Our warehouses move plastic granules in sacks, and people still lift them by hand between pallets, shelves and trolleys. Our own automation workshop will build a wheeled robot with two arms to do this, 25 a year for our sites.

1. Lift a 22 kg sack (290 x 415 x 106 mm) with both arms, from in front of the robot, at heights from 0.5 to 1.3 m. Hold it for up to ten seconds, and set it down ahead, to the side or on the robot's own deck.
2. Each arm alone holds 6 kg at the tool face, tool included, without a time limit, 900 mm from its shoulder. Our tools fit ISO 9409-1-50-7-M6.
3. The deck carries 200 kg and lies no higher than 700 mm.
4. The base stays within 1,300 x 750 mm. It moves sideways into a bay and turns on the spot. Top speed is at least 1.4 m/s.
5. Floors are concrete with 3 mm steps at the joints. Fully loaded and without power, it must stand on our 8 % ramp.
6. It weighs no more than 90 kg empty, for the mezzanine lift.
7. It runs eight hours on a charge at a mean 350 W. Our chargers are 48 V. A battery change must not shut it down.
8. People share the aisles. It stops before it reaches someone, and keeps hold of the sack while it waits. Stop buttons are in reach from both sides. The arms must not drop freely when power fails.
9. The arms withstand granule dust and splashed water, to IP54.
10. Parts and labour should come to about 60,000 euros each. The workshop does machining and sheet metal. Its powder printer builds up to 200 x 250 x 330 mm, and there is no money for moulds.

# The design

**What the sack asks for**

The sack puts 11 kg on each arm for seconds; the single-arm duty is 6 kg without limit. So the motors' lasting torque is sized on 6 kg and their peak torque on the sack. Link masses below are estimates until parts are weighed. They add up to about 102 kg empty, or 324 kg with a full deck and a sack in hand.

**Getting past the robot's own nose**

Batteries, electrics and deck make a base whose nose lies 575 mm ahead of its centre. A sack just clear of it has its centre 785 mm ahead. With a rigid torso, the shoulders would stay 1,406 mm high and 252 mm ahead. A sack at 0.5 m would then be √(906² + 533²) = 1,051 mm away, beyond the arm's 991 mm. A lifting mast solves the height but brings the arms no further forward.

A waist that bends does both. At 60 degrees the shoulder is 697 mm from that sack, which leaves the hands room to turn in on its sides. The bend drive then holds about 25 kg m x 9.81 = 245 N m, against 270 lasting and 484 peak. Upright, with the sack 900 mm from the shoulders, it needs about 250. Bent flat with the sack stretched ahead it would need about 570, so the controller must forbid that pose.

The same drive turns the waist. Sack, arms and torso make about 25 kg m². Stopping from 90 deg/s in 0.3 s takes 25 x 1.57 / 0.3 = 131 N m.

**Two shoulder motors share the arm's weight**

A motor at the elbow would load the shoulder with the whole arm's moment. Instead, both the shoulder-bend and elbow drives sit in the shoulder fork, and a one-to-one belt runs down the upper arm. The upper-arm drive then carries the upper arm and the weight hung at the elbow, and the other carries the forearm's moment. With 6 kg at full stretch each holds about 50 N m. Each gives 2.4 x 45 x 0.93 = 100 N m.

The shoulder-turn drive has no such help. With the torso bent flat its axis can lie level, and 6 kg at 900 mm then asks 53 N m plus about 40 for the arm. Half a sack there, with its paddle, asks about 142 of the 170 peak.

The belt sees 170 / 0.0306 = 5.6 kN at peak. Over 30 mm that is 185 N/mm, against about 200 for a carbon-cord 8 mm belt; 25 mm would be overloaded. That margin is under a tenth, so the belt's maker must confirm the rating. The belt's corners sweep a radius of 35.6 mm, which fits the 38 mm inner radius of an 80 x 76 carbon tube. That tube sees 170,000 / 9,320 = 18 N/mm² in bending. Four jack screws tension the belt, and shims then fill the gap.

At the wrist, half a sack acts about 0.26 m from the bend axis. With hand and paddle that is about 30 N m. A 40-to-1 gear would give only 28 lasting, so the wrists have 50-to-1 gears: 0.75 x 50 x 0.93 = 35 N m lasting, and 60 peak.

**One drive, built eighteen times**

Two finished industrial arms with their control boxes would use up much of the cost and mass limits. We buy frameless motors, gear sets and bearings, and turn the housings ourselves. Four sizes share one construction: six shoulder, six wrist, four wheel and two waist drives, 450 a year. Housings are 6061 tube; rotor shafts and output flanges are 7075.

Most housings have a plain land held by a slit clamp, so one housing fits several places and can be set to any angle. The wrist size carries the ISO tool face directly. O-rings, lip seals and plugged cable tubes are meant to keep dust out.

Brakes go in the waist and wheels only. Twelve more in the arms, at about 0.25 kg each, would add 3 kg to a robot that is already too heavy. Without power the boards short the arm motors, and the arms sink slowly.

**Four wheels on the floor, and upright**

Castors cannot drive sideways, and steered wheels add four axes. Bought mecanum wheels do it with four drives, but all four must touch. The rear axle therefore rocks.

A free axle would leave roll to the front pair. With the sack 0.6 m to one side the tipping moment is about 206 N m. The front wheels alone resist at most 718 N x 0.26 m = 187. Two rubber springs of 450 N/mm bring the rear pair in. Counting the contact point that wanders along the rollers, four wheels resist 124 x 9.81 x 0.226 = 275 N m.

A 3 mm step shifts about 140 N between the rear wheels, out of some 200 N on each when empty.

Climbing 8 % while gaining 1 m/s² takes (254 + 324) / 4 x 0.105 = 15 N m a wheel, against 20 lasting.

**A sheet chassis under printed skin**

The chassis is laser-cut and folded 5052, 1.9 mm for the box and 3.04 mm for the axle channels, welded. It needs no tooling and keeps the packs low. Three 35 mm ribs stiffen the deck. With 200 kg spread evenly, the most loaded one takes 712 N over 416 mm, so 37,000 / 621 = 60 N/mm² at mid-span without counting the plate. Near its tapered ends the rib alone would see about 98, but with 100 mm of the plate welded to it, it sees under 40. Annealed 5052 yields at about 65.

The shells are sintered nylon, because moulds are ruled out. The printer's size splits the lower shell into 15 bonded pieces and the upper into 8. Sintering holds 0.3 %, or 3.4 mm over the length. So the lower shell is fixed at the tail, and its other screws float 3.5 mm fore and aft in slots.

**Power, cables and stopping**

Two 1.4 kWh packs slide in behind a rear hatch. Each has its own protection and charge limiter, so one can be changed while the other supplies the robot. Four 5.5 mm cables pass the waist's 14.1 mm bore: one for each arm, one for the head and one for the bend drive. In the arms, power and bus run from drive to drive, mostly through their hollows.

Three laser scanners watch front, rear and both flanks. A scanner stop brakes everything while the arms go on holding. A stop button also cuts the arms' torque after 0.4 s.

**Building and servicing it**

Drives are built and closed first. The chassis is welded and coated, then takes the wheel drives, rear axle, electrics, shells, deck and packs. Wheels, waist, torso frame, complete arms, head and torso shells follow, and paddles come last. Once its cone is slid forward, eight M4 screws and one cable plug free a forearm. The wrist's own screws are then reached with a long key through the tube.

**Check against the brief**

1. Sack: torques are within peak in the poses worked above, except the forbidden one. Ten seconds' heating and a clear path to the deck are to be tested. Fully stretched to the side, or ahead with the torso bent flat, the sack would tip the robot, so software must keep it drawn in. It must also hold travel to 0.15 m/s while the waist is turned over 30 or bent over 15 degrees. A software fault could topple it, so a separate safety controller must watch the joints and brake in time. That guard is missed: its sensing, limits and stopping time are to be worked out.
2. Single arm: reach is met, 991 mm. Torque isn't shown: 93 of 100 N m at the worst arm joint is too close on estimated masses, until parts are weighed and the drive's heating is tested. With the torso flat and the arm straight ahead the waist needs about 290 N m, over its lasting 270, so its brake must take a long hold. In that pose an empty robot is close to tipping ahead, and turned to the side it would tip, so software must keep the torso more upright there. The tool face is to the standard.
3. Deck: met, 627 mm high and within 60 N/mm² with 200 kg spread evenly. The same load in one stack over a single rib would put 1,962 x 416 / 8 / 621 = 164 N/mm² in the rib alone. How far the plate and the other ribs relieve it is to be worked out, or the ribs deepened, before it is tested.
4. Base: met, 1,149 x 642 mm over switches and hub caps. It moves sideways and turns on the spot. Speed is 14.84 rad/s x 0.105 = 1.56 m/s.
5. Floor and ramp: steps are to be tested, since with the sack held ahead over an empty deck a rear wheel carries only about 140 N, as much as a step can take off it. Softer springs that still resist the roll are to be worked out first. The ramp is met at any heading. Straight up or square across, the brakes hold 4 x 0.8 x 15 / 0.105 = 457 N against 254 N. Standing at 45 degrees to the slope loads only two of them, which need 254 x 0.71 = 180 N at the wheel rims. Brakes of 0.6 N m would give 171 there; those of 0.8 N m give 2 x 0.8 x 15 / 0.105 = 229 N. If power fails at speed, with the sack ahead over an empty deck, the rear wheels lose their grip as they unload. The front brakes' 229 N alone tips the robot only if its centre of mass is above 280 x 0.776 / 229 = 0.95 m. That height, and what braking the motors add, are to be worked out, then tested.
6. Mass: missed, about 102 kg against 90. The buyer must say whether the two 7 kg packs may ride separately, leaving about 88 kg, to be weighed with the safety controller and the raised stop buttons fitted. Whether a charger at the charging socket can then drive it on and off the lift is to be tested.
7. Energy: missed. 2.8 kWh / 350 W is exactly eight hours, with no reserve, but the robot must park before the packs are flat, and cells fade. Larger packs are needed, and their mass is to be worked out; the running time is to be tested. The 48 V supply and the battery change are met.
8. People: braking at 1 m/s² takes 1.2 m of a 1.7 m scanner field; to be tested. With a sack ahead of the nose that field would leave at best 1.7 - 1.22 - 0.42 = 0.06 m to react. So the front field is set to 2.5 m from the nose, which leaves at best 0.86 m, or 0.55 s at full speed. The arms keep their torque through a scanner stop. With the sack the wrists then hold about 30 N m of their 35 lasting; how long the shoulder and elbow drives can wait is to be tested. Bent flat, the shoulder-turn drive's 142 N m is over its 100 lasting, so the poses in which it may wait must be worked out. There is a stop button on each flank, but only 284 mm above the floor, so the reach is missed. Both must move up to a standing person's hand; a place clear of the arms' way to the deck is to be worked out. The sink rate without power, estimated under 10 deg/s at a loaded elbow, is to be tested. The buffer module keeps the boards alive for only 40 s; what holds an arm still raised by then is to be worked out.
9. IP54: to be tested.
10. Cost: not costed; parts and labour must be priced against the 60,000 euros before release. The shared drive construction, bought gears and wheels, folded chassis and mould-free shells serve it. The printed pieces are within the printer's size; apart from the hatch the longest, a torso shell, takes 326 of its 330 mm. The hatch, 392 x 188 mm, fits only along the √(250² + 330²) = 414 mm diagonal, so it is sintered nylon like the shells, and the powder holds it up at that slant.

The model below has neither the safety controller nor the raised stop buttons yet. Both hold up its release, and so do the larger packs, the pricing and the buyer's answer on the lift.

design.py (build123d, millimetres) builds the pieces and their assembly, and ends with product, the parts list, where each made piece names the folder of its shop programs. Part 1 of 5:

FILE: design.py
"""It faces -y; +x is its left."""
import functools
import math
from collections import defaultdict, namedtuple
from contextlib import contextmanager
from types import SimpleNamespace as Sizes

from build123d import *


# ---------------------------------------------------------------- axes
WHEEL_R, WHEELBASE, WHEEL_X, WHEEL_W = 105, 776, 260, 96
DECK_Z = 627
WAIST_Y, WAIST_Z = -207, 820              # the turning axis, and the face of its flange
HIP_AHEAD, HIP_Z = 100, 888                # the bending axis
SHOULDER = (202, 55, 518)                 # where A1 meets A2, from the bending axis
SHOULDER_DROP = 45                        # A1 points outward and down
UPPER_ARM, ELBOW_OFFSET, FOREARM, HAND = 412, 85, 445, 128
HEAD_AT = (0, 36, 783)

TURN, BEND, NOD = -11.5, 12, 18
POSE = {"right": (56.4, -10.2, 85.7, -15.4, -63.3, -50.3), "left": (-56.9, 4.5, 100.7, 11.2, 48, -121.1)}

# ---------------------------------------------------------------- modelling helpers
PITCH = {2.5: 0.45, 3: 0.5, 4: 0.7, 5: 0.8, 6: 1.0, 8: 1.25}
CLEARANCE = {2.5: 2.9, 3: 3.4, 4: 4.5, 5: 5.5, 6: 6.6, 8: 9}
CAP_HEAD = {2.5: (4.5, 2), 3: (5.5, 2.5), 4: (7, 3), 5: (8.5, 4), 6: (10, 5), 8: (13, 6)}    # ISO 4762: head, key
SUNK_HEAD = {3: (6.72, 2), 4: (8.96, 2.5), 5: (11.2, 3), 6: (13.44, 4), 8: (17.92, 5)}       # ISO 10642: head, key
ON_FACE, INTO_FACE = (Align.CENTER, Align.CENTER, Align.MIN), (Align.CENTER, Align.CENTER, Align.MAX)
FAR, CLINCH_D = 1500, 5.4

Bore = namedtuple("Bore", "kind at along d depth through")
drawing = []        # the pieces being built, each with the features that its programs need


def piece(make):
    """Builds a piece once, and keeps with it its turned profile, its holes and its shape before these."""
    @functools.cache
    @functools.wraps(make)
    def built(*sizes):
        drawing.append(Sizes(profile=None, folds=None, bores=[], blank=None))
        part = make(*sizes)
        part.features = drawing.pop()
        return part
    return built


def sin(angle):
    return math.sin(math.radians(angle))


def cos(angle):
    return math.cos(math.radians(angle))


def circle(radius, angles):
    return [(radius * cos(a), radius * sin(a)) for a in angles]


def corners(x, y):
    return [(x, y), (-x, y), (-x, -y), (x, -y)]


def face(x=None, y=None, z=None, out=1):
    """A plane square to an axis that looks along it (out = 1) or against it. Its spots are (y, z), (x, z) or (x, y)."""
    if x is not None:
        return Sizes(out=Vector(out, 0, 0), spot=lambda u, v: Vector(x, u, v))
    if y is not None:
        return Sizes(out=Vector(0, out, 0), spot=lambda u, v: Vector(u, y, v))
    return Sizes(out=Vector(0, 0, out), spot=lambda u, v: Vector(u, v, z))


def slant(plane):
    return Sizes(out=plane.z_dir, spot=lambda u, v: plane.from_local_coords((u, v, 0)))


def seats(on, spots):
    return [Plane(on.spot(*s), z_dir=on.out).location for s in spots]


def rim_seats(radius, angles, z):
    """Places on a cylinder about z that look outward."""
    return [Plane((x, y, z), z_dir=(x, y, 0)).location for x, y in circle(radius, angles)]


def turned(*profile):
    """Revolves a profile of (radius, z) or (radius, z, chamfer) about z."""
    points = []
    for k, (r, z, *edge) in enumerate(profile):
        if not edge:
            points.append((r, z))
            continue
        for other in (profile[k - 1], profile[(k + 1) % len(profile)]):
            step = (Vector(*other[:2]) - Vector(r, z)).normalized() * edge[0]
            points.append((r + step.X, z + step.Y))
    with BuildSketch(Plane.XZ, mode=Mode.PRIVATE) as section:
        Polygon(*points, align=None)
    revolve(section.sketch, Axis.Z)
    drawing[-1].profile = drawing[-1].profile or points


def sleeve(outer, inner, low, high, mode=Mode.ADD):
    """A plain ring about z, by its diameters."""
    with BuildSketch(Plane.XY.offset(low), mode=Mode.PRIVATE) as ring:
        Circle(outer / 2)
        if inner:
            Circle(inner / 2, mode=Mode.SUBTRACT)
    extrude(ring.sketch, high - low, mode=mode)


def block(x, y, z, mode=Mode.ADD):
    """A box between two limits on each axis."""
    with Locations((sum(x) / 2, sum(y) / 2, sum(z) / 2)):
        Box(abs(x[1] - x[0]), abs(y[1] - y[0]), abs(z[1] - z[0]), mode=mode)


def bore(kind, places, d, depth, through=False):
    features = drawing[-1]
    features.blank = features.blank or BuildPart._get_context().part
    for place in places:
        features.bores.append(Bore(kind, place.position, -Plane(place).z_dir, d, depth, through))
    with Locations(*places):
        if kind == "sink":
            Cone(0, d / 2, depth, align=INTO_FACE, mode=Mode.SUBTRACT)
            return
        Cylinder(d / 2, depth, align=INTO_FACE, mode=Mode.SUBTRACT)
        if kind == "tap" and not through:
            Cylinder((d - PITCH[d]) / 2, depth + 2 * PITCH[d], align=INTO_FACE, mode=Mode.SUBTRACT)


def drilled(places, d, depth, through=True):
    bore("drill", places, d, depth, through)


def tapped(places, size, depth, through=False):
    bore("tap", places, size, depth, through)


def clinched(places, depth):
    """Holes for M4 clinch nuts, which lie on the far side."""
    drilled(places, CLINCH_D, depth)


def reamed(places, d, depth, through=False):
    bore("ream", places, d, depth, through)


def recessed(places, d, depth):
    """A bored H7 recess for a pilot."""
    bore("seat", places, d, depth)


def counterbored(places, size, depth, seat):
    """Clearance for a cap screw whose head bears at seat below the face."""
    drilled(places, CLEARANCE[size], depth)
    bore("counterbore", places, CAP_HEAD[size][0] + 1, seat)


def countersunk(places, size, depth, below=0.0):
    drilled(places, CLEARANCE[size], depth)
    bore("sink", places, SUNK_HEAD[size][0] + 2 * below, SUNK_HEAD[size][0] / 2 + below)


def skirt(radius, *points):
    """In a sketch: a circle, and the fillet of straight lines from it round these points, which run anticlockwise."""
    ends = [circle(radius, [math.degrees(math.atan2(y, x) + way * math.acos(radius / math.hypot(x, y)))])[0] for (x, y), way in ((points[0], -1), (points[-1], 1))]
    Circle(radius)
    Polygon(ends[0], *points, ends[1], (0, 0), align=None)


def outline(*points, mode=Mode.ADD):
    """In a sketch: a polygon, whichever way round its points run."""
    area = sum(a[0] * b[1] - a[1] * b[0] for a, b in zip(points, points[1:] + points[:1]))
    Polygon(*(points if area > 0 else points[::-1]), align=None, mode=mode)


def oblong(x, y, radius=0, mode=Mode.ADD):
    """In a sketch: a rectangle between two limits on each axis."""
    with Locations((sum(x) / 2, sum(y) / 2)):
        width, height = abs(x[1] - x[0]), abs(y[1] - y[0])
        RectangleRounded(width, height, radius, mode=mode) if radius else Rectangle(width, height, mode=mode)


def round_corners(sketch, radius, inside=True):
    """Rounds the inside corners of a sketch for the cutter, or its outside corners."""
    found = []
    for region in sketch.sketch_local.faces():
        for v in region.vertices():
            filled = sum(region.is_inside((v.X + x, v.Y + y, 0)) for x, y in circle(0.05, range(3, 360, 10)))
            if filled > 19 if inside else filled < 17:
                found.append(v)
    if found:
        fillet(found, radius)


def mitred(points, by):
    """An open polyline moved to its left."""
    points = [Vector(*p) for p in points]
    normals = [Vector(0, 0, 1).cross(b - a).normalized() for a, b in zip(points, points[1:])]
    return [p + (m + n) * (by / (1 + m.dot(n))) for p, m, n in zip(points, normals[:1] + normals, normals + normals[-1:])]


def folded(path, thickness, radius, low, high):
    """Sheet from low to high along z. path is its outer face, which turns left at each bend."""
    outer, inner = mitred(path, 0), mitred(path, thickness)
    with BuildSketch(Plane.XY.offset(low), mode=Mode.PRIVATE) as section:
        outline(*((p.X, p.Y) for p in outer + inner[::-1]))
        for points, r in ((outer, radius + thickness), (inner, radius)):
            fillet([v for v in section.vertices() if any((Vector(v) - p).length < 1e-4 for p in points[1:-1])], r)
    extrude(section.sketch, high - low)
    drawing[-1].folds = Sizes(path=path, thickness=thickness, radius=radius, low=low, high=high)


def ramp(knots, at):
    """A smooth step through (place, value) pairs that overshoots none."""
    knots = sorted(knots)
    at = min(max(at, knots[0][0]), knots[-1][0])
    rates = [(b[1] - a[1]) / (b[0] - a[0]) for a, b in zip(knots, knots[1:])]
    slopes = [rates[0], *(2 * p * q / (p + q) if p * q > 0 else 0 for p, q in zip(rates, rates[1:])), rates[-1]]
    k = max(i for i in range(len(rates)) if knots[i][0] <= at)
    h = knots[k + 1][0] - knots[k][0]
    t = (at - knots[k][0]) / h
    return (1 + 2 * t) * (1 - t) ** 2 * knots[k][1] + t * (1 - t) ** 2 * h * slopes[k] + t * t * (3 - 2 * t) * knots[k + 1][1] + t * t * (t - 1) * h * slopes[k + 1]


def lofted(*runs):
    """A solid through runs of closed wires: smooth within a run, creased between runs, flat at both ends."""
    faces = [Face(runs[0][0]), Face(runs[-1][-1])]
    for run in runs:
        faces += Shell.make_loft(run, ruled=len(run) == 2).faces()
    return Solid(Shell(faces)).fix()


def creased(wires):
    return list(zip(wires, wires[1:]))


def rounded(points, radius):
    """A closed outline through points in one plane, with its corners rounded."""
    outline = Wire.make_polygon(points)
    return Face(outline).fillet_2d(radius, Face(outline).vertices()).outer_wire()


def main_solid(shape):
    return max(shape.solids(), key=lambda s: s.volume)


def handed(shape, side):
    """A left piece (side = 1) as it is drawn, or its mirror image for the right."""
    return shape if side > 0 else shape.mirror(Plane.YZ)


# ---------------------------------------------------------------- base shells
SHELL_WALL, BAND_DEPTH, BAND_DRAFT, LIP, BOND_GAP, INSERT_D = 2, 2, 2, 1.2, 0.05, 5
BAY_X, BAY_REAR, BAY_KNEE, BAY_NOSE = 224, 440, (224, -234), (70, -312)     # the wall in the gap between the shells
FLOOR_Z, SHELF_Z = 118, 400                                                 # top faces of the two chassis plates
RED_FROM, BONNET_SEAM, FLANGE_T, FLANGE_DEPTH = 405, -420, 2.5, 24
LOWER_SEAMS, UPPER_SEAMS = (-FAR, -378, -180, 18, 205, 380, FAR), (-FAR, -248, 28, 304, FAR)     # bonded sections that fit the printer
NOSE_HALF, TAIL_HALF = 99, 160                                              # half widths of the middle sections
CAMERA, CAMERA_SCREWS = (90, 25, 25), [(22.5, 0), (-22.5, 0)]               # depth camera: width, height, depth
ARCH_R, FENDER_R, FENDER_X = 116, 150, 300
STOP_AT, LIDAR_Y, LIDAR_D = (285, -212, 284), -358, 70
PANEL_T, PANEL_HOLE, PANEL_NOTCH, PANEL_BOSS = 4, 22.3, (3.2, 24.1), (38, 33, 15)      # IEC 60947-5-1 hole and notch; the boss, its relief and its depth
# Sintering holds 0.3 %: the shells stand clear of the bay, the tail's screws set the lower one, and all its other screws float in slots under large washers
LOWER_PLAY, UPPER_PLAY, SILL_SLOT, FLOAT_D, WASHER = 3, 2, (11, 6.5), 7.5, (12, 4.3, 1)
FLANK_CAMERA, NOSE_CAMERA = Plane((281, 128, 374), x_dir=(0, 1, 0), z_dir=(1, 0, 0)), Plane((0, -569, 224), x_dir=(1, 0, 0), z_dir=(0, -1, 0))
SILL_POSTS, REAR_WALL = [(s * 245, y) for s in (1, -1) for y in (-235, -40, 170)], 505
HATCH_W, HATCH_Z = 380, (124, 300)
UPPER_POSTS, UPPER_POST_Z = (-60, 380), 520
NOSE_POSTS, TAIL_SCREWS = [(50, -548), (-50, -548)], [(188, 318), (-188, 318)]
FRAME_REAR, SHEET, REAR_LIDAR_Y, LIDAR_H = 490, 1.9, 466, 50
TAIL_PANEL, MAIN_SWITCH, CHARGE_SOCKET = 552, (70, 372), (-70, 372)
# Each seam across a flank has a rib on both sides, from this x outward, and a tongue (x, z, length) that aligns the sections
LOWER_RIB, LOWER_TONGUE, UPPER_RIB, UPPER_TONGUE, TONGUE_W, TONGUE_H = 254, (261, 287, 70), 232, (242, 487, 36), 5, 1.5
NOSE_SEAM, HAIRLINE = [(-580, 226), (-500, 230), (-440, 243), (-400, 262), (-385, 280)], (1, 0.6)      # (y, z) of the line round the nose; its width and depth

FLANK_STATIONS = (390, 300, 230, 190, 150, 100, 0, -80, -140)
NOSE_STEPS = (0, 12, 26, 42, 58, 74, 90)
LOWER_BAND = [(-575, 246), (-490, 290), (-400, 331), (-320, 372), (-240, 399), (-170, 402), (600, 402)]
UPPER_BAND = [(-440, 524), (-400, 499), (-340, 469), (-280, 459), (-200, 458), (600, 458)]
SCOOP = [(-450, 604), (-350, 604), (-310, 560), (-220, 535), (100, 535), (170, 560), (215, 604), (600, 604)]
# A ring of a base shell: half width at the flank and at the front, rear end, where the nose begins and ends, its fullness, height along y
Ring = namedtuple("Ring", "flank front rear bow nose full height")


def ring_wire(ring, inset=0.0, lift=0.0):
    flank, front, rear, nose = ring.flank - inset, ring.front - inset, ring.rear - inset, ring.nose + inset
    ways = [*FLANK_STATIONS, *(FLANK_STATIONS[-1] + (ring.bow - FLANK_STATIONS[-1]) * k / 5 for k in range(1, 5))]
    plan = [(flank, rear - 35), *((ramp([(-600, front), (-230, front), (-150, flank), (600, flank)], y), y) for y in ways)]
    for a in NOSE_STEPS:
        size = (cos(a) ** ring.full + sin(a) ** ring.full) ** (-1 / ring.full)
        plan.append((front * size * cos(a), ring.bow + (nose - ring.bow) * size * sin(a)))
    height = ring.height if callable(ring.height) else lambda y: ring.height
    left = [Vector(x, y, height(y) + lift) for x, y in plan]
    points = left + [Vector(-p.X, p.Y, p.Z) for p in left[-2::-1]]
    run = [0]
    for a, b in zip(points, points[1:]):
        run.append(run[-1] + math.hypot(a.X - b.X, a.Y - b.Y))
    back = [points[-1], *(Vector(s * (flank - 35), rear, points[0].Z) for s in (-1, 1)), points[0]]
    return Wire([Edge.make_spline(points, parameters=[s / run[-1] for s in run]), *(Edge.make_line(a, b) for a, b in zip(back, back[1:]))])


def lower_band(y):
    return ramp(LOWER_BAND, y)


def upper_band(y):
    return ramp(UPPER_BAND, y)


def lid_height(nose, top):
    return lambda y: ramp([(nose, top), (-330, min(top + 75, 408)), (-240, 424), (-170, 428), (600, 428)], y)


LOWER_RINGS = [Ring(262, 272, 495, -370, -563, 3, 112), Ring(272, 284, 505, -375, -575, 3, 136),
               Ring(272, 284, 505, -375, -575, 3, lambda y: lower_band(y) - 78), Ring(284, 284, 552, -375, -575, 3, lambda y: lower_band(y) - 54),
               Ring(284, 284, 538, -375, -575, 3, lower_band), Ring(272, 272, 516, -372, -564, 3, lambda y: lower_band(y - 11) + 25)]
LID_RINGS = [Ring(260, 258, 495, -345, -520, 3, lid_height(-520, 316)), Ring(246, 240, 475, -310, -455, 3, lid_height(-455, 372)),
             Ring(228, 215, 455, -270, -395, 3, lid_height(-395, 402)), Ring(205, 185, 440, -230, -335, 3, lid_height(-335, 408)),
             Ring(180, 150, 428, -180, -270, 3, 420)]
UPPER_RINGS = [Ring(215, 215, 436, -200, -300, 2.2, 446), Ring(260, 260, 488, -255, -436, 2.2, upper_band),
               Ring(268, 268, 502, -245, -446, 2.2, lambda y: upper_band(y + 8) + 21),
               Ring(246, 242, 480, -190, -424, 2.1, lambda y: ramp(SCOOP, y)), Ring(232, 232, 458, -196, -406, 2, DECK_Z)]


def band_groove(low, high):
    return [ring_wire(low), ring_wire(low, BAND_DEPTH, BAND_DRAFT), ring_wire(high, BAND_DEPTH, -BAND_DRAFT), ring_wire(high)]


def bay_outline(grow=0.0):
    left = [(BAY_X + grow, BAY_REAR + grow), (BAY_KNEE[0] + grow, BAY_KNEE[1] - 0.62 * grow), (BAY_NOSE[0] + 0.24 * grow, BAY_NOSE[1] - grow)]
    return left + [(-x, y) for x, y in left[::-1]]


def bay_prism(grow, low, high):
    return Solid.extrude(Face(Wire.make_polygon([(x, y, low) for x, y in bay_outline(grow)])), (0, 0, high - low))


def fender(inset):
    """The flare over the left rear wheel."""
    def arch(x, grow):
        r, y, z = FENDER_R + grow - inset, WHEELBASE / 2, WHEEL_R + 14
        rear = 496 - inset
        top = (x, rear, z + math.sqrt(r * r - (rear - y) ** 2))
        low = 122 - 5 * inset
        return Wire([Edge.make_three_point_arc((x, y - r, z + 8), (x, y, z + r), top),
                     *Wire.make_polygon([top, (x, rear, low), (x, y - r, low), (x, y - r, z + 8)], close=False).edges()])
    return Solid.make_loft([arch(240 - inset, 36), arch(264 - inset, 36), arch(FENDER_X - inset, -8)], ruled=True)


def nose_flanges():
    """Room for the ribs at which the nose's sections are bonded."""
    edge = [(LOWER_RINGS[0].nose + FLANGE_DEPTH, 100), (LOWER_RINGS[4].nose + FLANGE_DEPTH + 4, 244), (-490, 312), (-440, 358), (-385, 380), (-280, 388)]
    rib = [*edge, (-280, 450), (-600, 450), (-600, 100)]
    along = [Solid.extrude(Face(Wire.make_polygon([(side * NOSE_HALF - FLANGE_T, y, z) for y, z in rib])), (2 * FLANGE_T, 0, 0)) for side in (1, -1)]
    posts = [Solid.make_box(18, 60, 14, Plane((x - 9, y - 51, FLOOR_Z))) for x, y in NOSE_POSTS]
    return [*along, *posts, Solid.make_box(2 * NOSE_HALF, 2 * FLANGE_T, 90, Plane((-NOSE_HALF, BONNET_SEAM - FLANGE_T, 360)))]


def nose_seam():
    width, depth = HAIRLINE
    low, high = ([Vector(-300, y, z + lift) for y, z in NOSE_SEAM] for lift in (0, width))
    strip = Face(Wire([Edge.make_spline(low), Edge.make_spline(high), *(Edge.make_line(low[k], high[k]) for k in (0, -1))]))
    return Solid.extrude(strip, (600, 0, 0)) - Solid.extrude(Face(ring_wire(LOWER_RINGS[1], depth)), (0, 0, 200))


def bonnet_seam(outside):
    """The bonnet's seam runs on across the lid as a hairline."""
    width, depth = HAIRLINE
    return Solid.make_box(160, width, 90, Plane((NOSE_HALF + FLANGE_T, BONNET_SEAM - width / 2, 350))) - Pos(0, 0, -depth) * outside


def seam_ribs(seams, start):
    return [Solid.make_box(80, 2 * FLANGE_T, 600, Plane((start, y - FLANGE_T, 80))) for y in seams[1:-1]]


def tongue_seams(seams, section, tongue, side):
    """A slot in a section's front rib, and a tongue on its rear one."""
    x, z, length = tongue
    for k, play, height, mode in ((section, 0.3, FLANGE_T, Mode.SUBTRACT), (section + 1, 0, TONGUE_H, Mode.ADD)):
        if 0 < k < len(seams) - 1:
            with BuildSketch(Plane((side * x, seams[k], z), x_dir=(0, 0, 1), z_dir=(0, 1, 0)), mode=Mode.PRIVATE) as outline:
                SlotOverall(length + play, TONGUE_W + play)
            extrude(outline.sketch, height, mode=mode)


def panel_at(origin, out):
    """The place of a 22 mm device; its key lies at the top."""
    return Plane(origin, x_dir=(0, 0, 1), z_dir=out).location


def panel_boss(*places):
    """Thinned from behind to a panel that a 22 mm device can clamp."""
    boss, relief, depth = PANEL_BOSS
    with Locations(*places):
        Cylinder(boss / 2, depth, align=INTO_FACE)
        Cylinder(PANEL_HOLE / 2, PANEL_T, align=INTO_FACE, mode=Mode.SUBTRACT)
        block((0, PANEL_NOTCH[1] - PANEL_HOLE / 2), (-PANEL_NOTCH[0] / 2, PANEL_NOTCH[0] / 2), (-PANEL_T, 0), Mode.SUBTRACT)
        with Locations((0, 0, -PANEL_T)):
            Cylinder(relief / 2, depth, align=INTO_FACE, mode=Mode.SUBTRACT)


@functools.cache
def lower_shell():
    """The lower shell with its nose lid, finished on the left. It stands on the floor plate, against the rear plate."""
    outside = lofted(*creased([*map(ring_wire, LOWER_RINGS[:4]), *band_groove(*LOWER_RINGS[4:]), ring_wire(LOWER_RINGS[5], 0, LIP)]),
                     [ring_wire(LOWER_RINGS[5], 0, LIP), *map(ring_wire, LID_RINGS)])
    inside = lofted(*creased([ring_wire(LOWER_RINGS[0], SHELL_WALL, -1), ring_wire(LOWER_RINGS[1], SHELL_WALL + 0.4),
                              *(ring_wire(r, SHELL_WALL + 0.4, LIP) for r in LOWER_RINGS[2:4]),
                              ring_wire(LOWER_RINGS[4], SHELL_WALL + BAND_DEPTH + 0.5, -2), ring_wire(LOWER_RINGS[5], SHELL_WALL + BAND_DEPTH + 0.5, -3)]),
                    [ring_wire(LOWER_RINGS[5], SHELL_WALL + BAND_DEPTH + 0.5, -3), *(ring_wire(r, max(2 - k, 0), -SHELL_WALL - 0.5) for k, r in enumerate(LID_RINGS))])
    with BuildPart() as shell:
        add(outside + fender(0))
        add((inside + fender(SHELL_WALL)).cut(*nose_flanges(), *seam_ribs(LOWER_SEAMS, LOWER_RIB)), mode=Mode.SUBTRACT)
        add(bay_prism(LOWER_PLAY, 380, 500), mode=Mode.SUBTRACT)
        add([nose_seam(), bonnet_seam(outside)], mode=Mode.SUBTRACT)
        with BuildSketch(Plane.YZ.offset(195)):
            with Locations((-WHEELBASE / 2, WHEEL_R)):
                Circle(ARCH_R)
            with Locations((WHEELBASE / 2, WHEEL_R + 14)):
                Circle(ARCH_R + 2)
        extrude(amount=150, mode=Mode.SUBTRACT)
        block((0, 345), (WHEELBASE / 2, REAR_WALL + 20), (0, 182), Mode.SUBTRACT)
        with Locations(FLANK_CAMERA.offset(2.5)):
            Box(128, 34, 5, align=INTO_FACE)
        camera_pocket(FLANK_CAMERA, 1.5)
        add(Solid.make_loft([Wire.make_rect(wide, high, FLANK_CAMERA.offset(out)) for out, wide, high in ((0.2, 92, 23), (3.5, 122, 29))]), mode=Mode.SUBTRACT)
        block((-82, 82), (-573, -564), (NOSE_CAMERA.origin.Z - 17, NOSE_CAMERA.origin.Z + 17))
        camera_pocket(NOSE_CAMERA)
        add(Solid.make_loft([Wire.make_rect(wide, high, NOSE_CAMERA.offset(out)) for out, wide, high in ((0.5, 96, 22), (6.5, 176, 27))]), mode=Mode.SUBTRACT)
        panel_boss(panel_at(STOP_AT, (1, 0, 0)), *(panel_at((x, TAIL_PANEL, z), (0, 1, 0)) for x, z in (MAIN_SWITCH, CHARGE_SOCKET)))
        with Locations((0, LIDAR_Y, SHELF_Z)):
            Cylinder(LIDAR_D / 2 + LOWER_PLAY, 60, mode=Mode.SUBTRACT)
        with Locations((0, REAR_LIDAR_Y, SHELF_Z)):
            Cylinder(LIDAR_D / 2 + LOWER_PLAY, LIDAR_H, align=ON_FACE, mode=Mode.SUBTRACT)
        with Locations(*seats(face(y=FRAME_REAR + SHEET), TAIL_SCREWS[:1])):
            Cylinder(WASHER[0] / 2 + 1, REAR_WALL - FRAME_REAR - SHEET - 1, align=ON_FACE)
        drilled(seats(face(y=REAR_WALL + 1), TAIL_SCREWS[:1]), FLOAT_D, 16)
        drilled(seats(face(z=FLOOR_Z, out=-1), NOSE_POSTS), INSERT_D - 0.04, 10, False)
        block((-HATCH_W / 2, HATCH_W / 2), (REAR_WALL - 20, REAR_WALL + 5), (0, HATCH_Z[1]), Mode.SUBTRACT)
        for x, y in (p for p in SILL_POSTS if p[0] > 0):
            block((x - 9, 276 if y < BAY_KNEE[1] else 265.5), (y - 9, y + 9), (FLOOR_Z, FLOOR_Z + 5))
            block((x - 9, x + 9), (y - 9, y + 9), (FLOOR_Z, FLOOR_Z + 14))
            drilled(seats(face(z=FLOOR_Z, out=-1), [(x, y)]), INSERT_D - 0.04, 10, False)
        drilled(seats(face(x=290), [(RED_FROM, 413)]), 6, 24)       # the lights' lead
    return shell.part


@functools.cache
def upper_shell():
    """The upper shell, finished on the left."""
    wall = SHELL_WALL + BAND_DEPTH + 0.5
    outside = lofted(*creased([ring_wire(UPPER_RINGS[0]), ring_wire(UPPER_RINGS[1], 0.5, -3), *band_groove(*UPPER_RINGS[1:3]), *map(ring_wire, UPPER_RINGS[3:])]))
    inside = lofted(*creased([ring_wire(UPPER_RINGS[0], 0, SHELL_WALL + 0.5), ring_wire(UPPER_RINGS[1], wall, 0.5), ring_wire(UPPER_RINGS[2], wall),
                              ring_wire(UPPER_RINGS[3], SHELL_WALL + 0.4, -1), ring_wire(UPPER_RINGS[4], 2, -SHELL_WALL - 0.5)]))
    with BuildPart() as shell:
        add(outside)
        add(bay_prism(UPPER_PLAY, 400, 700), mode=Mode.SUBTRACT)
        add(inside.cut(*seam_ribs(UPPER_SEAMS, UPPER_RIB)), mode=Mode.SUBTRACT)
        with Locations((0, REAR_LIDAR_Y, SHELF_Z)):
            Cylinder(LIDAR_D / 2 + UPPER_PLAY, LIDAR_H + 1.5, align=ON_FACE, mode=Mode.SUBTRACT)
        drilled(seats(face(x=275), [(RED_FROM, 468.5)]), 6, 20)      # the lights' lead
        for y in UPPER_POSTS:
            block((BAY_X + UPPER_PLAY, 243), (y - 8, y + 8), (UPPER_POST_Z - 10, UPPER_POST_Z + 6))
            block((240, 258 if y > 200 else 252), (y - 2, y + 2), (UPPER_POST_Z - 10, UPPER_POST_Z - 2))
        drilled(seats(face(x=BAY_X + UPPER_PLAY, out=-1), [(y, UPPER_POST_Z) for y in UPPER_POSTS]), INSERT_D - 0.04, 10, False)
        for z in range(548, 590, 10):       # the bay's air leaves here
            block((8, 70), (BAY_REAR + 10, 520), (z, z + 4), Mode.SUBTRACT)
    return shell.part


def between(shape, front, rear, across=(BOND_GAP, FAR)):
    low, high = Vector(across[0], front, 0), Vector(across[1], rear, FAR)
    return main_solid(shape & Solid.make_box(*(high - low), Plane(low)))


@piece
def make_lower_shell(section, side):
    inner = TAIL_HALF if section == len(LOWER_SEAMS) - 2 else NOSE_HALF
    with BuildPart() as shell:
        add(handed(between(lower_shell(), *LOWER_SEAMS[section:section + 2], (inner, FAR)), side))
        tongue_seams(LOWER_SEAMS, section, LOWER_TONGUE, side)
    return shell.part


@piece
def make_nose_shell(section):
    with BuildPart() as shell:
        add(between(lower_shell(), *(-FAR, BONNET_SEAM, LOWER_SEAMS[2])[section:section + 2], (-NOSE_HALF, NOSE_HALF)))
    return shell.part


@piece
def make_tail_shell():
    with BuildPart() as shell:
        add(between(lower_shell(), *LOWER_SEAMS[-2:], (-TAIL_HALF, TAIL_HALF)))
    return shell.part


@piece
def make_upper_shell(section, side):
    with BuildPart() as shell:
        add(handed(between(upper_shell(), *UPPER_SEAMS[section:section + 2]), side))
        tongue_seams(UPPER_SEAMS, section, UPPER_TONGUE, side)
    return shell.part


@piece
def make_light_band(upper, red):
    def in_lengths(wire, count=8):
        sweep, *back = wire.edges().sort_by(SortBy.LENGTH, reverse=True)
        marks = [Vector(sweep.geom_adaptor().Value(k / count)) for k in range(count + 1)]
        return Wire([*(sweep.trim(a, b) for a, b in zip(marks, marks[1:])), *back])
    wires = [in_lengths(w) for w in band_groove(*(UPPER_RINGS[1:3] if upper else LOWER_RINGS[4:]))]
    loop = Solid(Shell([f for pair in creased(wires + wires[:1]) for f in Shell.make_loft(pair, ruled=True).faces()])).fix()
    with BuildPart() as band:
        add(between(loop, *((RED_FROM, FAR) if red else (-FAR, RED_FROM)), (-FAR, FAR)))
    return band.part


# ---------------------------------------------------------------- pedestal cover
NECK, NECK_TOP, SEAM_STRIP, PEDESTAL_TABS = 71, 819, 4, [(18, 108), (58, 108)]
PEDESTAL_FOOT = [(75, -192), (158, -128), (158, 8), (85, 98)]
PEDESTAL_KNEE = [(60, -172), (128, -112), (140, 5), (80, 92)]


def octagon(left, z, inset, radius):
    outline = Wire.make_polygon([(x, y, z) for x, y in left + [(-x, y) for x, y in left[::-1]]])
    if inset:
        outline = outline.offset_2d(-inset, kind=Kind.INTERSECTION)
    points = sorted(outline.vertices(), key=lambda v: math.atan2(v.X, -v.Y) % math.tau)
    return rounded([tuple(v) for v in points], radius)


def neck_plan(half):
    return [(0.52 * half, -half), (half, -0.52 * half), (half, 0.52 * half), (0.52 * half, half)]


def pedestal_body(inset):
    rows = [(PEDESTAL_FOOT, DECK_Z - inset, 40), (PEDESTAL_FOOT, DECK_Z + LIP, 40), (PEDESTAL_KNEE, DECK_Z + 32, 40), (neck_plan(NECK + 3), 733, 36), (neck_plan(NECK), 744, 36),
            (neck_plan(NECK), NECK_TOP - 9, 36), (neck_plan(NECK - 5), NECK_TOP + inset * 0.2, 33)]
    return lofted(*creased([octagon(plan, z, inset * (1.35 if z < 740 else 1), r - inset) for plan, z, r in rows]))


@piece
def make_pedestal_cover(side):
    with BuildPart() as cover:
        add(pedestal_body(0))
        add(pedestal_body(2.6), mode=Mode.SUBTRACT)
        split(bisect_by=Plane.YZ.offset(SEAM_STRIP / 2))
        for x, y in PEDESTAL_TABS:
            block((x - 8, x + 8), (y - 14, y + 8), (DECK_Z, DECK_Z + 3))
        drilled(seats(face(z=DECK_Z + 3), PEDESTAL_TABS), CLEARANCE[4], 3)
    with BuildPart() as half:
        add(handed(cover.part, side))
    return half.part


@piece
def make_seam_strip():
    with BuildPart() as strip:
        add(pedestal_body(0) & Solid.make_box(SEAM_STRIP, 300, 400, Plane((-SEAM_STRIP / 2, -300, 500))))
        add(pedestal_body(4), mode=Mode.SUBTRACT)
    return strip.part


# ---------------------------------------------------------------- torso shells, from the bending axis
TORSO_WALL, DRUM_R = 2.6, 65
BELT_Z, BELT_SEAM, YOKE_SEAM, ARMPIT_Z = (81, 99), 94, 420, (492, 512)
SOCKET_FACE, SOCKET_BACK, SOCKET_R, SWING_R = -78, -100, 103, 141      # along A1, from the shoulder's centre
EAR_X, EAR_Y = (90, 114), (-2, 84)
# height, then the left half of the outline from front to back
TORSO_ROWS = [(6, (56, -19), (102, -15), (130, 56), (128, 108), (92, 126)),
              (96, (60, -23), (107, -19), (137, 60), (135, 112), (97, 137)),
              (185, (60, -25), (106, -21), (136, 62), (134, 110), (95, 136)),
              (270, (58, -39), (109, -27), (137, 60), (137, 110), (98, 139)),
              (330, (58, -51), (126, -24), (141, 46), (144, 110), (100, 141)),
              (380, (60, -58), (143, -18), (147, 40), (150, 110), (102, 142)),
              (435, (62, -63), (122, -30), (131, 40), (135, 108), (96, 142)),
              (495, (60, -66), (92, -50), (108, 40), (104, 112), (72, 143)),
              (560, (64, -68), (125, -55), (158, 40), (130, 132), (72, 149)),
              (620, (70, -69), (160, -48), (196, 40), (165, 130), (74, 151)),
              (668, (72, -60), (165, -36), (201, 42), (168, 118), (74, 143)),       # each half as wide as the printer's bed
              (704, (66, -40), (140, -20), (172, 42), (142, 104), (68, 124)),
              (726, (54, -14), (104, -2), (126, 42), (106, 86), (56, 98))]
SEAM = [(80, -20), (80, 190), (22, 310), (22, 378), (45, 400), (45, 800)]       # (y, z) of the seam between front and back
CHEST_OUTLINE = [(54, 178), (58, 184), (55, 344), (63, 400), (68, 458), (80, 505), (114, 556), (88, 580), (58, 612), (0, 630)]
CHEST_T = 3
CHEST_SEAM = 440        # the chest panel, torso and yoke are bonded from halves that fit the printer
BELLY_CAMERA, POWER_BUTTON = Plane((0, -49, 344), x_dir=(1, 0, 0), z_dir=(0, -1, 0)), (-68, 655)
SPINE, SPINE_WALL, SPINE_Z, YOKE_T = 101.6, 3.175, (121, 560), 3.04       # the frame inside
SPINE_Y, HIP_PLATE_Y = (SHOULDER[1] - SPINE / 2, SHOULDER[1] + SPINE / 2), (-6, 113)
HIP_SCREWS, FLANK_SCREWS, YOKE_SCREWS, PILLAR_FLOOR = [(75, 114), (-75, 114)], [(30, 400), (-30, 400)], [(28, 585), (-28, 585)], 4
HANDLE_AT, HANDLE_D, HANDLE_RECESS = (101, 619), 28.575, (36, -54)       # the recess: its diameter and floor
FLANK_HOLE, SHOULDER_HOLE, SKIN_HOLE_D = (28, 408), (183, 22, 683), 5
# Each chest panel pulls off: four pegs stick in rubber grommets, two of them in the wells of the shell's screws
PANEL_SOCKETS, PANEL_GROMMET = ([(30, 196), (-30, 196)], [(30, 470), (-30, 470)]), (8, 4, 6)


def shoulder_frame(side):
    """Origin at the shoulder's centre, z outward along A1."""
    return Pos(side * SHOULDER[0], *SHOULDER[1:]) * Rot(0, side * (90 + SHOULDER_DROP), 0)


@functools.cache
def torso_body(inset):
    wires = []
    for k, (z, *left) in enumerate(TORSO_ROWS):
        below, above = TORSO_ROWS[max(k - 1, 0)], TORSO_ROWS[min(k + 1, len(TORSO_ROWS) - 1)]
        wall = inset * math.hypot(1, min(abs(above[3][0] - below[3][0]) / (above[0] - below[0]), 0.9))
        points = [Vector(x, y) for x, y in left + [(-x, y) for x, y in left[::-1]]]
        moved = []
        for a, b, c in zip(points[-1:] + points, points, points[1:] + points[:1]):
            m, n = (Vector(0, 0, 1).cross(v).normalized() for v in (b - a, c - b))
            moved.append(b + (m + n) * (wall / (1 + m.dot(n))) + Vector(0, 0, z - inset * (k in (0, len(TORSO_ROWS) - 1))))
        wires.append(rounded(moved, ramp([(0, 14), (440, 14), (560, 34), (730, 40)], z) - inset))
    return lofted(wires[:6], wires[5:8], wires[7:])


def shoulder_room(radius, start, length=300):
    return [shoulder_frame(s) * Solid.make_cylinder(radius, length, Plane.XY.offset(start)) for s in (1, -1)]


def head_room(inset):
    return Solid.make_cylinder(97 + inset, 2 * (EAR_X[0] + inset), Plane.YZ.shift_origin((0, *HEAD_AT[1:])).offset(-EAR_X[0] - inset))


@functools.cache
def torso_skin():
    outside = torso_body(0).cut(*shoulder_room(SWING_R, SOCKET_BACK), head_room(0)).cut(*shoulder_room(50, SOCKET_BACK - 10))
    return outside - torso_body(TORSO_WALL).cut(*shoulder_room(SWING_R + TORSO_WALL, SOCKET_BACK - TORSO_WALL), head_room(TORSO_WALL))


def torso_half(back, low, high):
    """What lies ahead of the seam or behind it, between two heights."""
    way = 1 if back else -1
    outline = [(-300, y + way * SEAM_STRIP / 2, z) for y, z in SEAM] + [(-300, way * 400, z) for z in (SEAM[-1][1], SEAM[0][1])]
    room = Solid.extrude(Face(Wire.make_polygon(outline)), (600, 0, 0)) & Solid.make_box(600, 900, high - low, Plane((-300, -450, low)))
    return main_solid(torso_skin() & room)


def chest_prism():
    left, right = ([Vector(side * x, -200, z) for x, z in CHEST_OUTLINE] for side in (1, -1))
    edges = [Edge.make_line(left[0], right[0]), Edge.make_spline(left[6:] + right[-2:5:-1])]
    for half in (left, right):
        edges += [Edge.make_line(*half[:2]), Edge.make_spline(half[1:7])]
    return Solid.extrude(Face(Wire(edges)), (0, 200, 0))


def fasten_to_frame(spots, y, back):
    """Pillars from the skin in to the frame's face at y, each with the well of its screw."""
    way = 1 if back else -1
    add([Solid.make_cylinder(7, 100, Plane((x, y, z), z_dir=(0, way, 0))) & torso_body(TORSO_WALL / 2) for x, z in spots])
    counterbored(seats(face(y=y + way * 90, out=way), spots), 4, 90, 90 - PILLAR_FLOOR)


def chest_seats(spots, depth):
    """Places so far under the chest's skin that look ahead."""
    return [Plane((x, ramp([(row[0], row[1][1]) for row in TORSO_ROWS], z) + depth, z), z_dir=(0, -1, 0)).location for x, z in spots]


def panel_pegs(upper):
    return PANEL_SOCKETS[upper] + (FLANK_SCREWS, YOKE_SCREWS)[upper]


def panel_sockets(upper):
    with Locations(*chest_seats(PANEL_SOCKETS[upper], 1.5)):
        Cylinder(6, 9, align=INTO_FACE)
    drilled(chest_seats(PANEL_SOCKETS[upper], -3), PANEL_GROMMET[0], 14)


def clear_of_spine():
    block((-SPINE / 2 - 1, SPINE / 2 + 1), (SPINE_Y[0] - YOKE_T - 1, SPINE_Y[1] + YOKE_T + 1), (440, 640), Mode.SUBTRACT)


def camera_pocket(at, lead=-1, within=None):
    """A box behind a window that holds a depth camera by two screws. at lies on the camera's face and looks outward."""
    width, height, depth = CAMERA
    with BuildSketch(at.offset(lead), mode=Mode.PRIVATE) as walls:
        SlotOverall(width + 6, height + 6)
    box = extrude(walls.sketch, -depth - 3 - lead, mode=Mode.PRIVATE)
    add(box & within if within else box)
    with BuildSketch(at.offset(-depth), mode=Mode.PRIVATE) as room:
        SlotOverall(width + 0.8, height + 0.8)
    extrude(room.sketch, depth + 20, mode=Mode.SUBTRACT)
    drilled(seats(slant(at.offset(-depth)), CAMERA_SCREWS), CLEARANCE[3], 3)
    drilled(seats(slant(at.offset(-depth)), [(0, 0)]), 13, 3)


@piece
def torso_shell(back):
    with BuildPart() as shell:
        add(torso_half(back, BELT_SEAM, YOKE_SEAM))
        fasten_to_frame(HIP_SCREWS, HIP_PLATE_Y[back], back)
        fasten_to_frame(FLANK_SCREWS, SPINE_Y[back], back)
        if not back:
            camera_pocket(BELLY_CAMERA, 10, torso_body(TORSO_WALL / 2))
            panel_sockets(0)
            with Locations(*chest_seats(HIP_SCREWS, 0)):
                Cone(4, 7.5, 3, align=INTO_FACE, mode=Mode.SUBTRACT)
            drilled(seats(face(x=150), [FLANK_HOLE]), SKIN_HOLE_D, 25)
        else:
            with BuildSketch(Plane.YZ.offset(-200)):        # air slots under the arms
                with Locations(*((56, z) for z in (325, 340, 355))):
                    SlotOverall(44, 5, rotation=25)
            extrude(amount=400, mode=Mode.SUBTRACT)
    return main_solid(shell.part)


@piece
def yoke_shell(back):
    way = 1 if back else -1
    with BuildPart() as shell:
        add(torso_half(back, YOKE_SEAM, 800))
        clear_of_spine()
        add([room & Solid.make_box(400, 172, ARMPIT_Z[1] - 440, Plane((-200, -40, 440))) for room in shoulder_room(SWING_R + 4, -140, 68)], mode=Mode.SUBTRACT)
        block((-200, 200), (-40, 132), ARMPIT_Z, Mode.SUBTRACT)
        for side in (1, -1):
            block((side * (EAR_X[0] - 0.5), side * (EAR_X[1] + 0.5)), (EAR_Y[0] - 0.5, EAR_Y[1] + 0.5), (670, 760), Mode.SUBTRACT)
        if not back:
            panel_boss(panel_at((0, *POWER_BUTTON), (0, -1, 0)))
            panel_sockets(1)
            d, floor = HANDLE_RECESS
            add(Solid.make_cylinder(d / 2 + 2, 30, Plane((HANDLE_AT[0], floor + 2, HANDLE_AT[1]), z_dir=(0, -1, 0))) & torso_body(TORSO_WALL / 2))
            drilled(seats(face(y=floor - 30, out=-1), [HANDLE_AT]), d, 30)
            drilled([Plane(SHOULDER_HOLE, z_dir=(4, -1, 3)).offset(8).location], SKIN_HOLE_D, 16)
        fasten_to_frame(YOKE_SCREWS, SPINE_Y[back] + way * YOKE_T, back)
        drilled(seats(face(y=SHOULDER[1] + way * 130, out=way), [(s * HANDLE_AT[0], HANDLE_AT[1]) for s in (1, -1)]), HANDLE_D + 1, 60)
    return main_solid(shell.part)


@piece
def make_torso_shell(back, side):
    with BuildPart() as half:
        add(handed(between(torso_shell(back), -FAR, FAR), side))
    return half.part


@piece
def make_yoke_shell(back, side):
    with BuildPart() as half:
        add(handed(between(yoke_shell(back), -FAR, FAR), side))
    return half.part


@piece
def make_hip_shell(back):
    with BuildPart() as shell:
        add(torso_half(back, 0, BELT_SEAM))
        with Locations(Rot(0, 90, 0)):
            Cylinder(DRUM_R + 3.5, 400, mode=Mode.SUBTRACT)
    return main_solid(shell.part)


@piece
def make_side_strip(side):
    """The dark rubber strip in the seam between the torso's shells."""
    ahead, behind = ([(20, y + way * SEAM_STRIP / 2, z) for y, z in SEAM] for way in (-1, 1))
    room = Solid.extrude(Face(Wire.make_polygon(ahead + behind[::-1])), (200, 0, 0)) & Solid.make_box(600, 900, YOKE_SEAM - BELT_SEAM, Plane((-300, -450, BELT_SEAM)))
    with BuildPart() as strip:
        add(handed(main_solid(torso_skin() & room), side))
    return strip.part


@piece
def make_waist_band():
    """A rubber bumper over the seam between the hip and flank shells."""
    slab = Solid.make_box(400, 400, BELT_Z[1] - BELT_Z[0], Plane((-200, -100, BELT_Z[0])))
    with BuildPart() as band:
        add((torso_body(-1.5) & slab) - torso_body(0))
    return band.part


@piece
def make_chest_panel(upper):
    with BuildPart() as panel:
        add(main_solid((torso_body(-CHEST_T) & chest_prism()) - torso_body(0)))
        split(bisect_by=Plane.XY.offset(CHEST_SEAM), keep=Keep.TOP if upper else Keep.BOTTOM)
        with BuildSketch(BELLY_CAMERA.offset(-10)):
            SlotOverall(72, 22)
        extrude(amount=30, mode=Mode.SUBTRACT)
        with Locations(*chest_seats(panel_pegs(upper), -1.2)):
            Cylinder(PANEL_GROMMET[1] / 2 + 0.15, 9, align=INTO_FACE)
            Cone(PANEL_GROMMET[1] / 2 + 0.15, PANEL_GROMMET[0] / 2 - 0.2, 3.1, align=INTO_FACE)
        with Locations(*chest_seats(panel_pegs(upper), 7.8)):
            Cone(PANEL_GROMMET[1] / 2 - 0.8, PANEL_GROMMET[1] / 2 + 0.15, 2, align=INTO_FACE)
    return panel.part


# ---------------------------------------------------------------- drives: one build in four sizes, inside
# z = 0 is the output face and the cap lies at -z.
# Front: rib and clamp diameters, bore, crossed roller bearing, flange (circle, thread, recess), cable tube and its wall, rotor bearing
Front = namedtuple("Front", "ribs land bore bearing flange tube journal")
# Motor: diameter, stack, length over the windings, stator bore, rotor bore, lasting N m, grams of stack, windings and rotor
Motor = namedtuple("Motor", "d stack length gap bore torque grams")
Drive = namedtuple("Drive", "name family front motor gear ratio brake rated peak gear_grams")

# The rated torque is the motor's lasting torque times the ratio, less 7 % in a planetary gear and 30 % in a strain wave gear.
ISO_FLANGE = (50, 6, 31.5)      # ISO 9409-1-50-7-M6: circle, thread, H7 recess; a 6 H7 pin hole takes the eighth place
SMALL = Front(83, 81, 76, (60, 76, 8), ISO_FLANGE, (9.525, 0.7), (15, 24, 5))
LARGE = Front(94, 92, 86, (70, 86, 8), (40, 6, 25), (9.525, 0.7), (15, 24, 5))
HEAVY = Front(124, 122, 115, (90, 115, 13), (72, 8, 50), (15.875, 0.9), (25, 37, 7))
WRIST = Drive("Wrist", "Small", SMALL, Motor(70, 10, 20, 51, 40, 0.75, (89, 80, 61)), 16, 50, 0, 35, 60, (62, 75, 11))
SHOULDER_DRIVE = Drive("Shoulder", "Large", LARGE, Motor(85, 23, 34, 63, 51, 2.4, (250, 150, 150)), 22, 45, 0, 100, 170, (105, 150, 16))
WHEEL_DRIVE = Drive("Wheel", "Large", LARGE, Motor(85, 13, 24, 63, 51, 1.4, (150, 125, 95)), 22, 15, 14, 20, 55, (105, 150, 16))
WAIST = Drive("Waist", "Heavy", HEAVY, Motor(100, 15, 27, 75, 62, 2.4, (245, 190, 160)), 42, 160, 16, 270, 484, (470, 190, 230))

FLANGE_PROUD, NUT_THREAD, BEARING_TOP = 3, 4, -9
PLATE_T, PLATE_RECESS, PLATE_RIM_R = 4.5, 3, 27
THERMAL_PAD_T, THERMAL_PAD_BORE = 0.2, 2 * PLATE_RIM_R - 1       # between the board and the rear plate's rim
CAP_SPIGOT, CAP_T, CAP_TOP_D, CAP_SCREW_Z, CAP_SCREW_SUNK, CAP_SCREWS = 9, 2.5, 74, 5.8, 0.15, (30, 150, 270)
CLAMP_LAND, RIB_PITCH = 31, 4
FLANGE_HOLES = tuple(range(45, 360, 45))
CARRIER_SCREWS, CARRIER_PINS = (22.5, 112.5, 202.5, 292.5), (67.5, 157.5, 247.5, 337.5)
BOARD_D, BOARD_BORE, BOARD_T, BOARD_SCREWS = 66, 20, 1.6, circle(29.5, (60, 180, 300))
LEAD_HOLE, LEAD_HOLE_D, PHASES, MOTOR_PAD = (0, -26.2), 6, {"U": 120, "V": 180, "W": 240}, (23.6, -4.5)     # the angle of each half bridge, and its wire pad
TERMINALS, TERMINAL_H = {"+48V": (2, 18), "GND": (2, -18)}, 1.5      # M3 posts: the lugs of both sockets and of the harness lie on each, under a button head
LUG_T, LUG_BARREL, LUG_ANGLES, LINER_T = 0.8, (3.4, 4.9, 9.7), (176, 223, 270), 0.3       # the barrel's diameter, start and end; the lugs fan out from the lowest up
# JST SH plugs lie flat on the board: place and angle. One bus plug serves both sockets, the other the hollow
BUS_PLUGS, FAN_PLUG, PLUG_MOUTH = [((6.5, 26.8), 0), ((12.6, 18), -35)], ((7.5, -26.8), 180), (0, -4.7, BOARD_T + 1.5)
BRAKE_PAD, FAN_HOLE, FAN_HOLE_D = (16, -19), (-15, 0), 2.5
SOCKET_THREAD, SOCKET_STUB, SOCKET_NUT, SOCKET_PEG = (8, 0.75), 4.5, (10.5, 2), (-6.5, 2, 1)       # the peg's place, diameter and length
# The rotor's encoder: a nonius disc with 32 pairs of 2 mm poles, and an iC-MU200 under the board, midway between its two tracks
DISC_D, DISC_T, TRACK_GAP, CHIP_H, READ_GAP = 44.5, 1.3, 4, 0.9, 0.4
ROTOR_READER_R, DISC_FACE = 32 * 2 * 2 / math.tau - TRACK_GAP / 2, CHIP_H + READ_GAP
# The output's encoder: a two-pole ring that turns in the board's bore, and an MA730 beside it in 35 to 100 mT; the board lifts off over it
MAGNET_D, MAGNET_Z, OUTPUT_READER_R = BOARD_BORE - 1, BOARD_T + CHIP_H / 2, 12.8
TURN_FLANGE_D, TURN_FLANGE_T, TURN_PILOT, TURN_SCREWS, TURN_PIN = 146, 6, 9, circle(67.5, range(0, 360, 45)), circle(67.5, [22.5])
FAN_SIZE, FAN_H, FAN_INLET, FAN_OUTLET = 25, 6, 18, 15
SOCKETS, LAMPS = [(0, -25), (0, 25)], circle(28, (-33, -22, -11, 11, 22, 33))     # on the cap; the plugs point to -x
GRILLE_D, GRILLE_H, PLUG_Z, PLUG_END = 38, 7.5, 6, -26
GROMMET, NOSE_SEAL = (22, 18, 14), (20, HEAVY.tube[0], 2.5)
GEAR_SEAL, GEAR_SEAL_SEAT = (19, 13, 3), 3.6       # in the back of a planetary drive's flange: it runs on the rotor's nose, and keeps the grease from the hollow
TUBE_SEAL_D, TUBE_SEAL_L = 8.6, 5       # unsqueezed; it shuts an arm drive's cable tube at the output's end
# The ring nut, and the screws of cap and carrier, are set in thread sealant
SLIP = 0.04         # taken off a spigot's diameter


@functools.cache
def stack(drive):
    """Where the parts of a drive lie along its axis."""
    z = Sizes(gear=BEARING_TOP - drive.front.bearing[2])
    z.front_plate = z.gear - drive.gear
    z.motor = z.front_plate - PLATE_T
    z.stator = z.motor - 1 - (drive.motor.length - drive.motor.stack) / 2
    z.motor_end = z.motor - drive.motor.length - 2
    z.board = z.motor_end - drive.brake - PLATE_T
    z.end = z.board - CAP_SPIGOT
    z.cap = z.end - CAP_T
    z.land = z.end + (CLAMP_LAND if drive.front is not SMALL else CLAMP_LAND - 6)
    return z


def nut_thread(front):
    return front.bore + 2


def tube_seat(front):
    return round(front.tube[0] + 0.1, 1)


def lip(front):
    return front.bearing[0] + (3 if front is not HEAVY else 6)


@piece
def make_drive_housing(drive, flanged=False):
    """flanged: the waist's turning drive, which is screwed down on the column."""
    f, z = drive.front, stack(drive)
    foot = z.end + TURN_PILOT
    top, r, thread = -FLANGE_PROUD, f.ribs / 2, nut_thread(f) / 2
    land = [(r, z.land), (f.land / 2, z.land)]
    if flanged:
        land = [(r, foot + TURN_FLANGE_T), (TURN_FLANGE_D / 2, foot + TURN_FLANGE_T, 0.5), (TURN_FLANGE_D / 2, foot, 0.5), (f.land / 2, foot)]
    ribs = []
    for k in range(int((z.gear - 1 - z.land) // RIB_PITCH)):
        start = z.gear - 1 - k * RIB_PITCH
        deep = (f.ribs - f.bore) / 2 - 1.8
        ribs += [(r, start), (r - deep, start), (r - deep, start - 2.5), (r, start - 2.5)]
    with BuildPart() as housing:
        turned((r, top, 0.8), *ribs, *land, (f.land / 2, z.end, 0.5), (f.bore / 2, z.end, 0.5),
               (f.bore / 2, z.motor_end), (drive.motor.d / 2 + 0.025, z.motor_end), (drive.motor.d / 2 + 0.025, z.stator),
               (drive.motor.d / 2 - 1, z.stator), (drive.motor.d / 2 - 1, z.motor), (f.bore / 2, z.motor), (f.bore / 2, BEARING_TOP),
               (thread + 0.1, BEARING_TOP), (thread + 0.1, top - NUT_THREAD), (thread, top - NUT_THREAD), (thread, top, 0.3))
        countersunk(rim_seats(f.land / 2, CAP_SCREWS, z.board - CAP_SCREW_Z), 3, (f.land - f.bore) / 2 + 0.5, CAP_SCREW_SUNK)
        if flanged:
            drilled(seats(face(z=foot, out=-1), TURN_SCREWS), CLEARANCE[5], TURN_FLANGE_T)
            reamed(seats(face(z=foot, out=-1), TURN_PIN), 5, TURN_FLANGE_T, True)
    return housing.part


@piece
def make_ring_nut(front):
    top, thread, inner = -FLANGE_PROUD, nut_thread(front) / 2, lip(front) / 2 + 3.5
    with BuildPart() as nut:
        turned((thread, top, 0.6), (thread, top - NUT_THREAD), (front.bore / 2 - 0.3, top - NUT_THREAD), (front.bore / 2 - 0.3, BEARING_TOP),
               (inner, BEARING_TOP), (inner, top, 0.3))
        drilled(seats(face(z=top), circle(inner + 1.7, (0, 180))), 1.6, 2, False)     # for a pin spanner
    return nut.part


def carrier_r(front):
    return {SMALL: 21, LARGE: 28.5, HEAVY: 30}[front]


@piece
def make_output_flange(front):
    circle_d, thread, recess = front.flange
    seat, back = front.bearing[0] / 2, BEARING_TOP - front.bearing[2] + 0.2
    mouth = [(tube_seat(front) / 2, back, 0.3)]
    if front is not HEAVY:
        mouth = [(GEAR_SEAL[0] / 2, back, 0.3), (GEAR_SEAL[0] / 2, back + GEAR_SEAL_SEAT), (tube_seat(front) / 2, back + GEAR_SEAL_SEAT, 0.3)]
    with BuildPart() as flange:
        turned((lip(front) / 2, 0, 0.8), (lip(front) / 2, BEARING_TOP), (seat, BEARING_TOP), (seat, back, 0.5), *mouth,
               (tube_seat(front) / 2, -6, 0.5), (recess / 2, -6), (recess / 2, 0, 0.5))
        tapped(seats(face(z=0), circle(circle_d / 2, FLANGE_HOLES)), thread, 1.75 * thread)
        reamed(seats(face(z=0), [(circle_d / 2, 0)]), 6, 7)
        counterbored(seats(face(z=0), circle(carrier_r(front), CARRIER_SCREWS)), 4, -back, -back - 10.8)
        reamed(seats(face(z=back, out=-1), circle(carrier_r(front), CARRIER_PINS)), 6, 7)
    return flange.part


@piece
def make_bearing_plate(front, rear):
    """Holds a sealed rotor bearing; the motor lies at -z. The rear one carries the board on its pad, the front one shuts the gear's grease in."""
    d, outer, width = front.journal
    r, boss, rim = (front.bore - SLIP) / 2, -4 - width, -THERMAL_PAD_T if rear else 0
    with BuildPart() as plate:
        turned((r, rim, 0.3), (r, -PLATE_T), (outer / 2 + 3, -PLATE_T), (outer / 2 + 3, boss, 0.5), (outer / 2, boss, 0.3), (outer / 2, -4),
               (outer / 2 - 1.2, -4), (outer / 2 - 1.2, -PLATE_RECESS), (PLATE_RIM_R, -PLATE_RECESS), (PLATE_RIM_R, rim))
        if rear:
            tapped(seats(face(z=rim), BOARD_SCREWS), 2.5, PLATE_T + rim, True)
            drilled(seats(face(z=-PLATE_T, out=-1), [LEAD_HOLE]), LEAD_HOLE_D, PLATE_T)
    return plate.part


@piece
def make_rotor_shaft(drive):
    f, z, m = drive.front, stack(drive), drive.motor
    r, hollow, drum = f.journal[0] / 2, math.ceil(f.tube[0] + 1) / 2, (m.bore - 0.03) / 2
    front, rear = z.front_plate - 4 - f.journal[2], z.board + 4 + f.journal[2] + 0.1
    high, low = min(z.stator, front - 0.8), max(z.stator - m.stack, rear + 0.8)
    nose, tail = z.front_plate + 12, z.board + DISC_FACE
    land, tip = GEAR_SEAL[1] / 2, z.gear + GEAR_SEAL_SEAT - 0.5
    inside = [(hollow, tail, 0.3), (hollow, tip), (land, tip, 0.4), (land, nose)]
    if drive is WHEEL_DRIVE:
        inside[:2] = [(0, tail), (0, tip)]
    if drive is WAIST:
        inside[1:] = [(hollow, nose - NOSE_SEAL[2]), (NOSE_SEAL[0] / 2, nose - NOSE_SEAL[2]), (NOSE_SEAL[0] / 2, nose, 0.3)]
    with BuildPart() as shaft:
        turned((r - 0.49, nose, 0.4), (r - 0.49, z.front_plate - 1), (r, z.front_plate - 2), (r, front), (r + 1.25, front), (r + 1.25, high),
               (drum, high, 0.5), (drum, low, 0.3), (r + 1.25, low), (r + 1.25, rear), (r, rear), (r, tail + DISC_T, 0.2),
               (r - 0.75, tail + DISC_T), (r - 0.75, tail, 0.2), *inside)
        if m.bore > 45:
            drilled(seats(face(z=high), circle((drum + r + 1.25) / 2, range(0, 360, 45))), 10, high - low)
    return shaft.part


def magnet_t(front):
    return 5.5 if front is HEAVY else 2.5


def tube_ends(drive):
    return stack(drive).board - MAGNET_Z - magnet_t(drive.front) / 2, -6


@piece
def make_cable_tube(drive):
    """Turns with the output: lines the hollow for the harness, and carries the output's encoder ring."""
    d, wall = drive.front.tube
    with BuildPart() as tube:
        sleeve(d, d - 2 * wall, *tube_ends(drive))
    return tube.part


def o_ring_groove(front):
    return front.bore / 2 - 1.15


@piece
def make_drive_cap(front):
    """z = 0 is its outer face, and the spigot points to -z."""
    r, low = (front.bore - SLIP) / 2, -CAP_T - CAP_SPIGOT + 0.1
    with BuildPart() as cap:
        turned((front.land / 2 - 0.2, 0, 1.8), (front.land / 2 - 0.2, -CAP_T), (r, -CAP_T), (r, low + 3), (o_ring_groove(front), low + 3),
               (o_ring_groove(front), low + 1), (r, low + 1), (r, low, 0.4), (r - 3.5, low, 0.3), (r - 3.5, -2), (0, -2), (0, 0))
        tapped(rim_seats(r, [-a for a in CAP_SCREWS], low - 0.1 + CAP_SCREW_Z), 3, 4, True)
        drilled(seats(face(z=0), SOCKETS), SOCKET_THREAD[0] + 0.1, 2)
        drilled(seats(face(z=0), [(x + SOCKET_PEG[0], y) for x, y in SOCKETS]), SOCKET_PEG[1] + 0.1, SOCKET_PEG[2] + 0.1, False)
        drilled(seats(face(z=0), LAMPS), 4.2, 2)
        drilled(seats(face(z=0), [(0, 0) if front is HEAVY else FAN_HOLE]), GROMMET[1] if front is HEAVY else FAN_HOLE_D, 2)     # for the harness, or the fan's lead
    return cap.part


@piece
def make_cap_liner(heavy):
    """Insulating film between the 48 V terminals and the cap; the sockets' nuts hold it."""
    with BuildPart() as liner:
        with BuildSketch():
            Circle(BOARD_D / 2)
            oblong((LAMPS[0][0] - 4, BOARD_D), (-BOARD_D, BOARD_D), mode=Mode.SUBTRACT)       # the light pipe lies here
        extrude(amount=LINER_T)
        drilled(seats(face(z=LINER_T), SOCKETS), SOCKET_THREAD[0] + 0.3, LINER_T)
        drilled(seats(face(z=LINER_T), [(0, 0) if heavy else FAN_HOLE]), (GROMMET[0] if heavy else FAN_HOLE_D) + 1, LINER_T)
    return liner.part
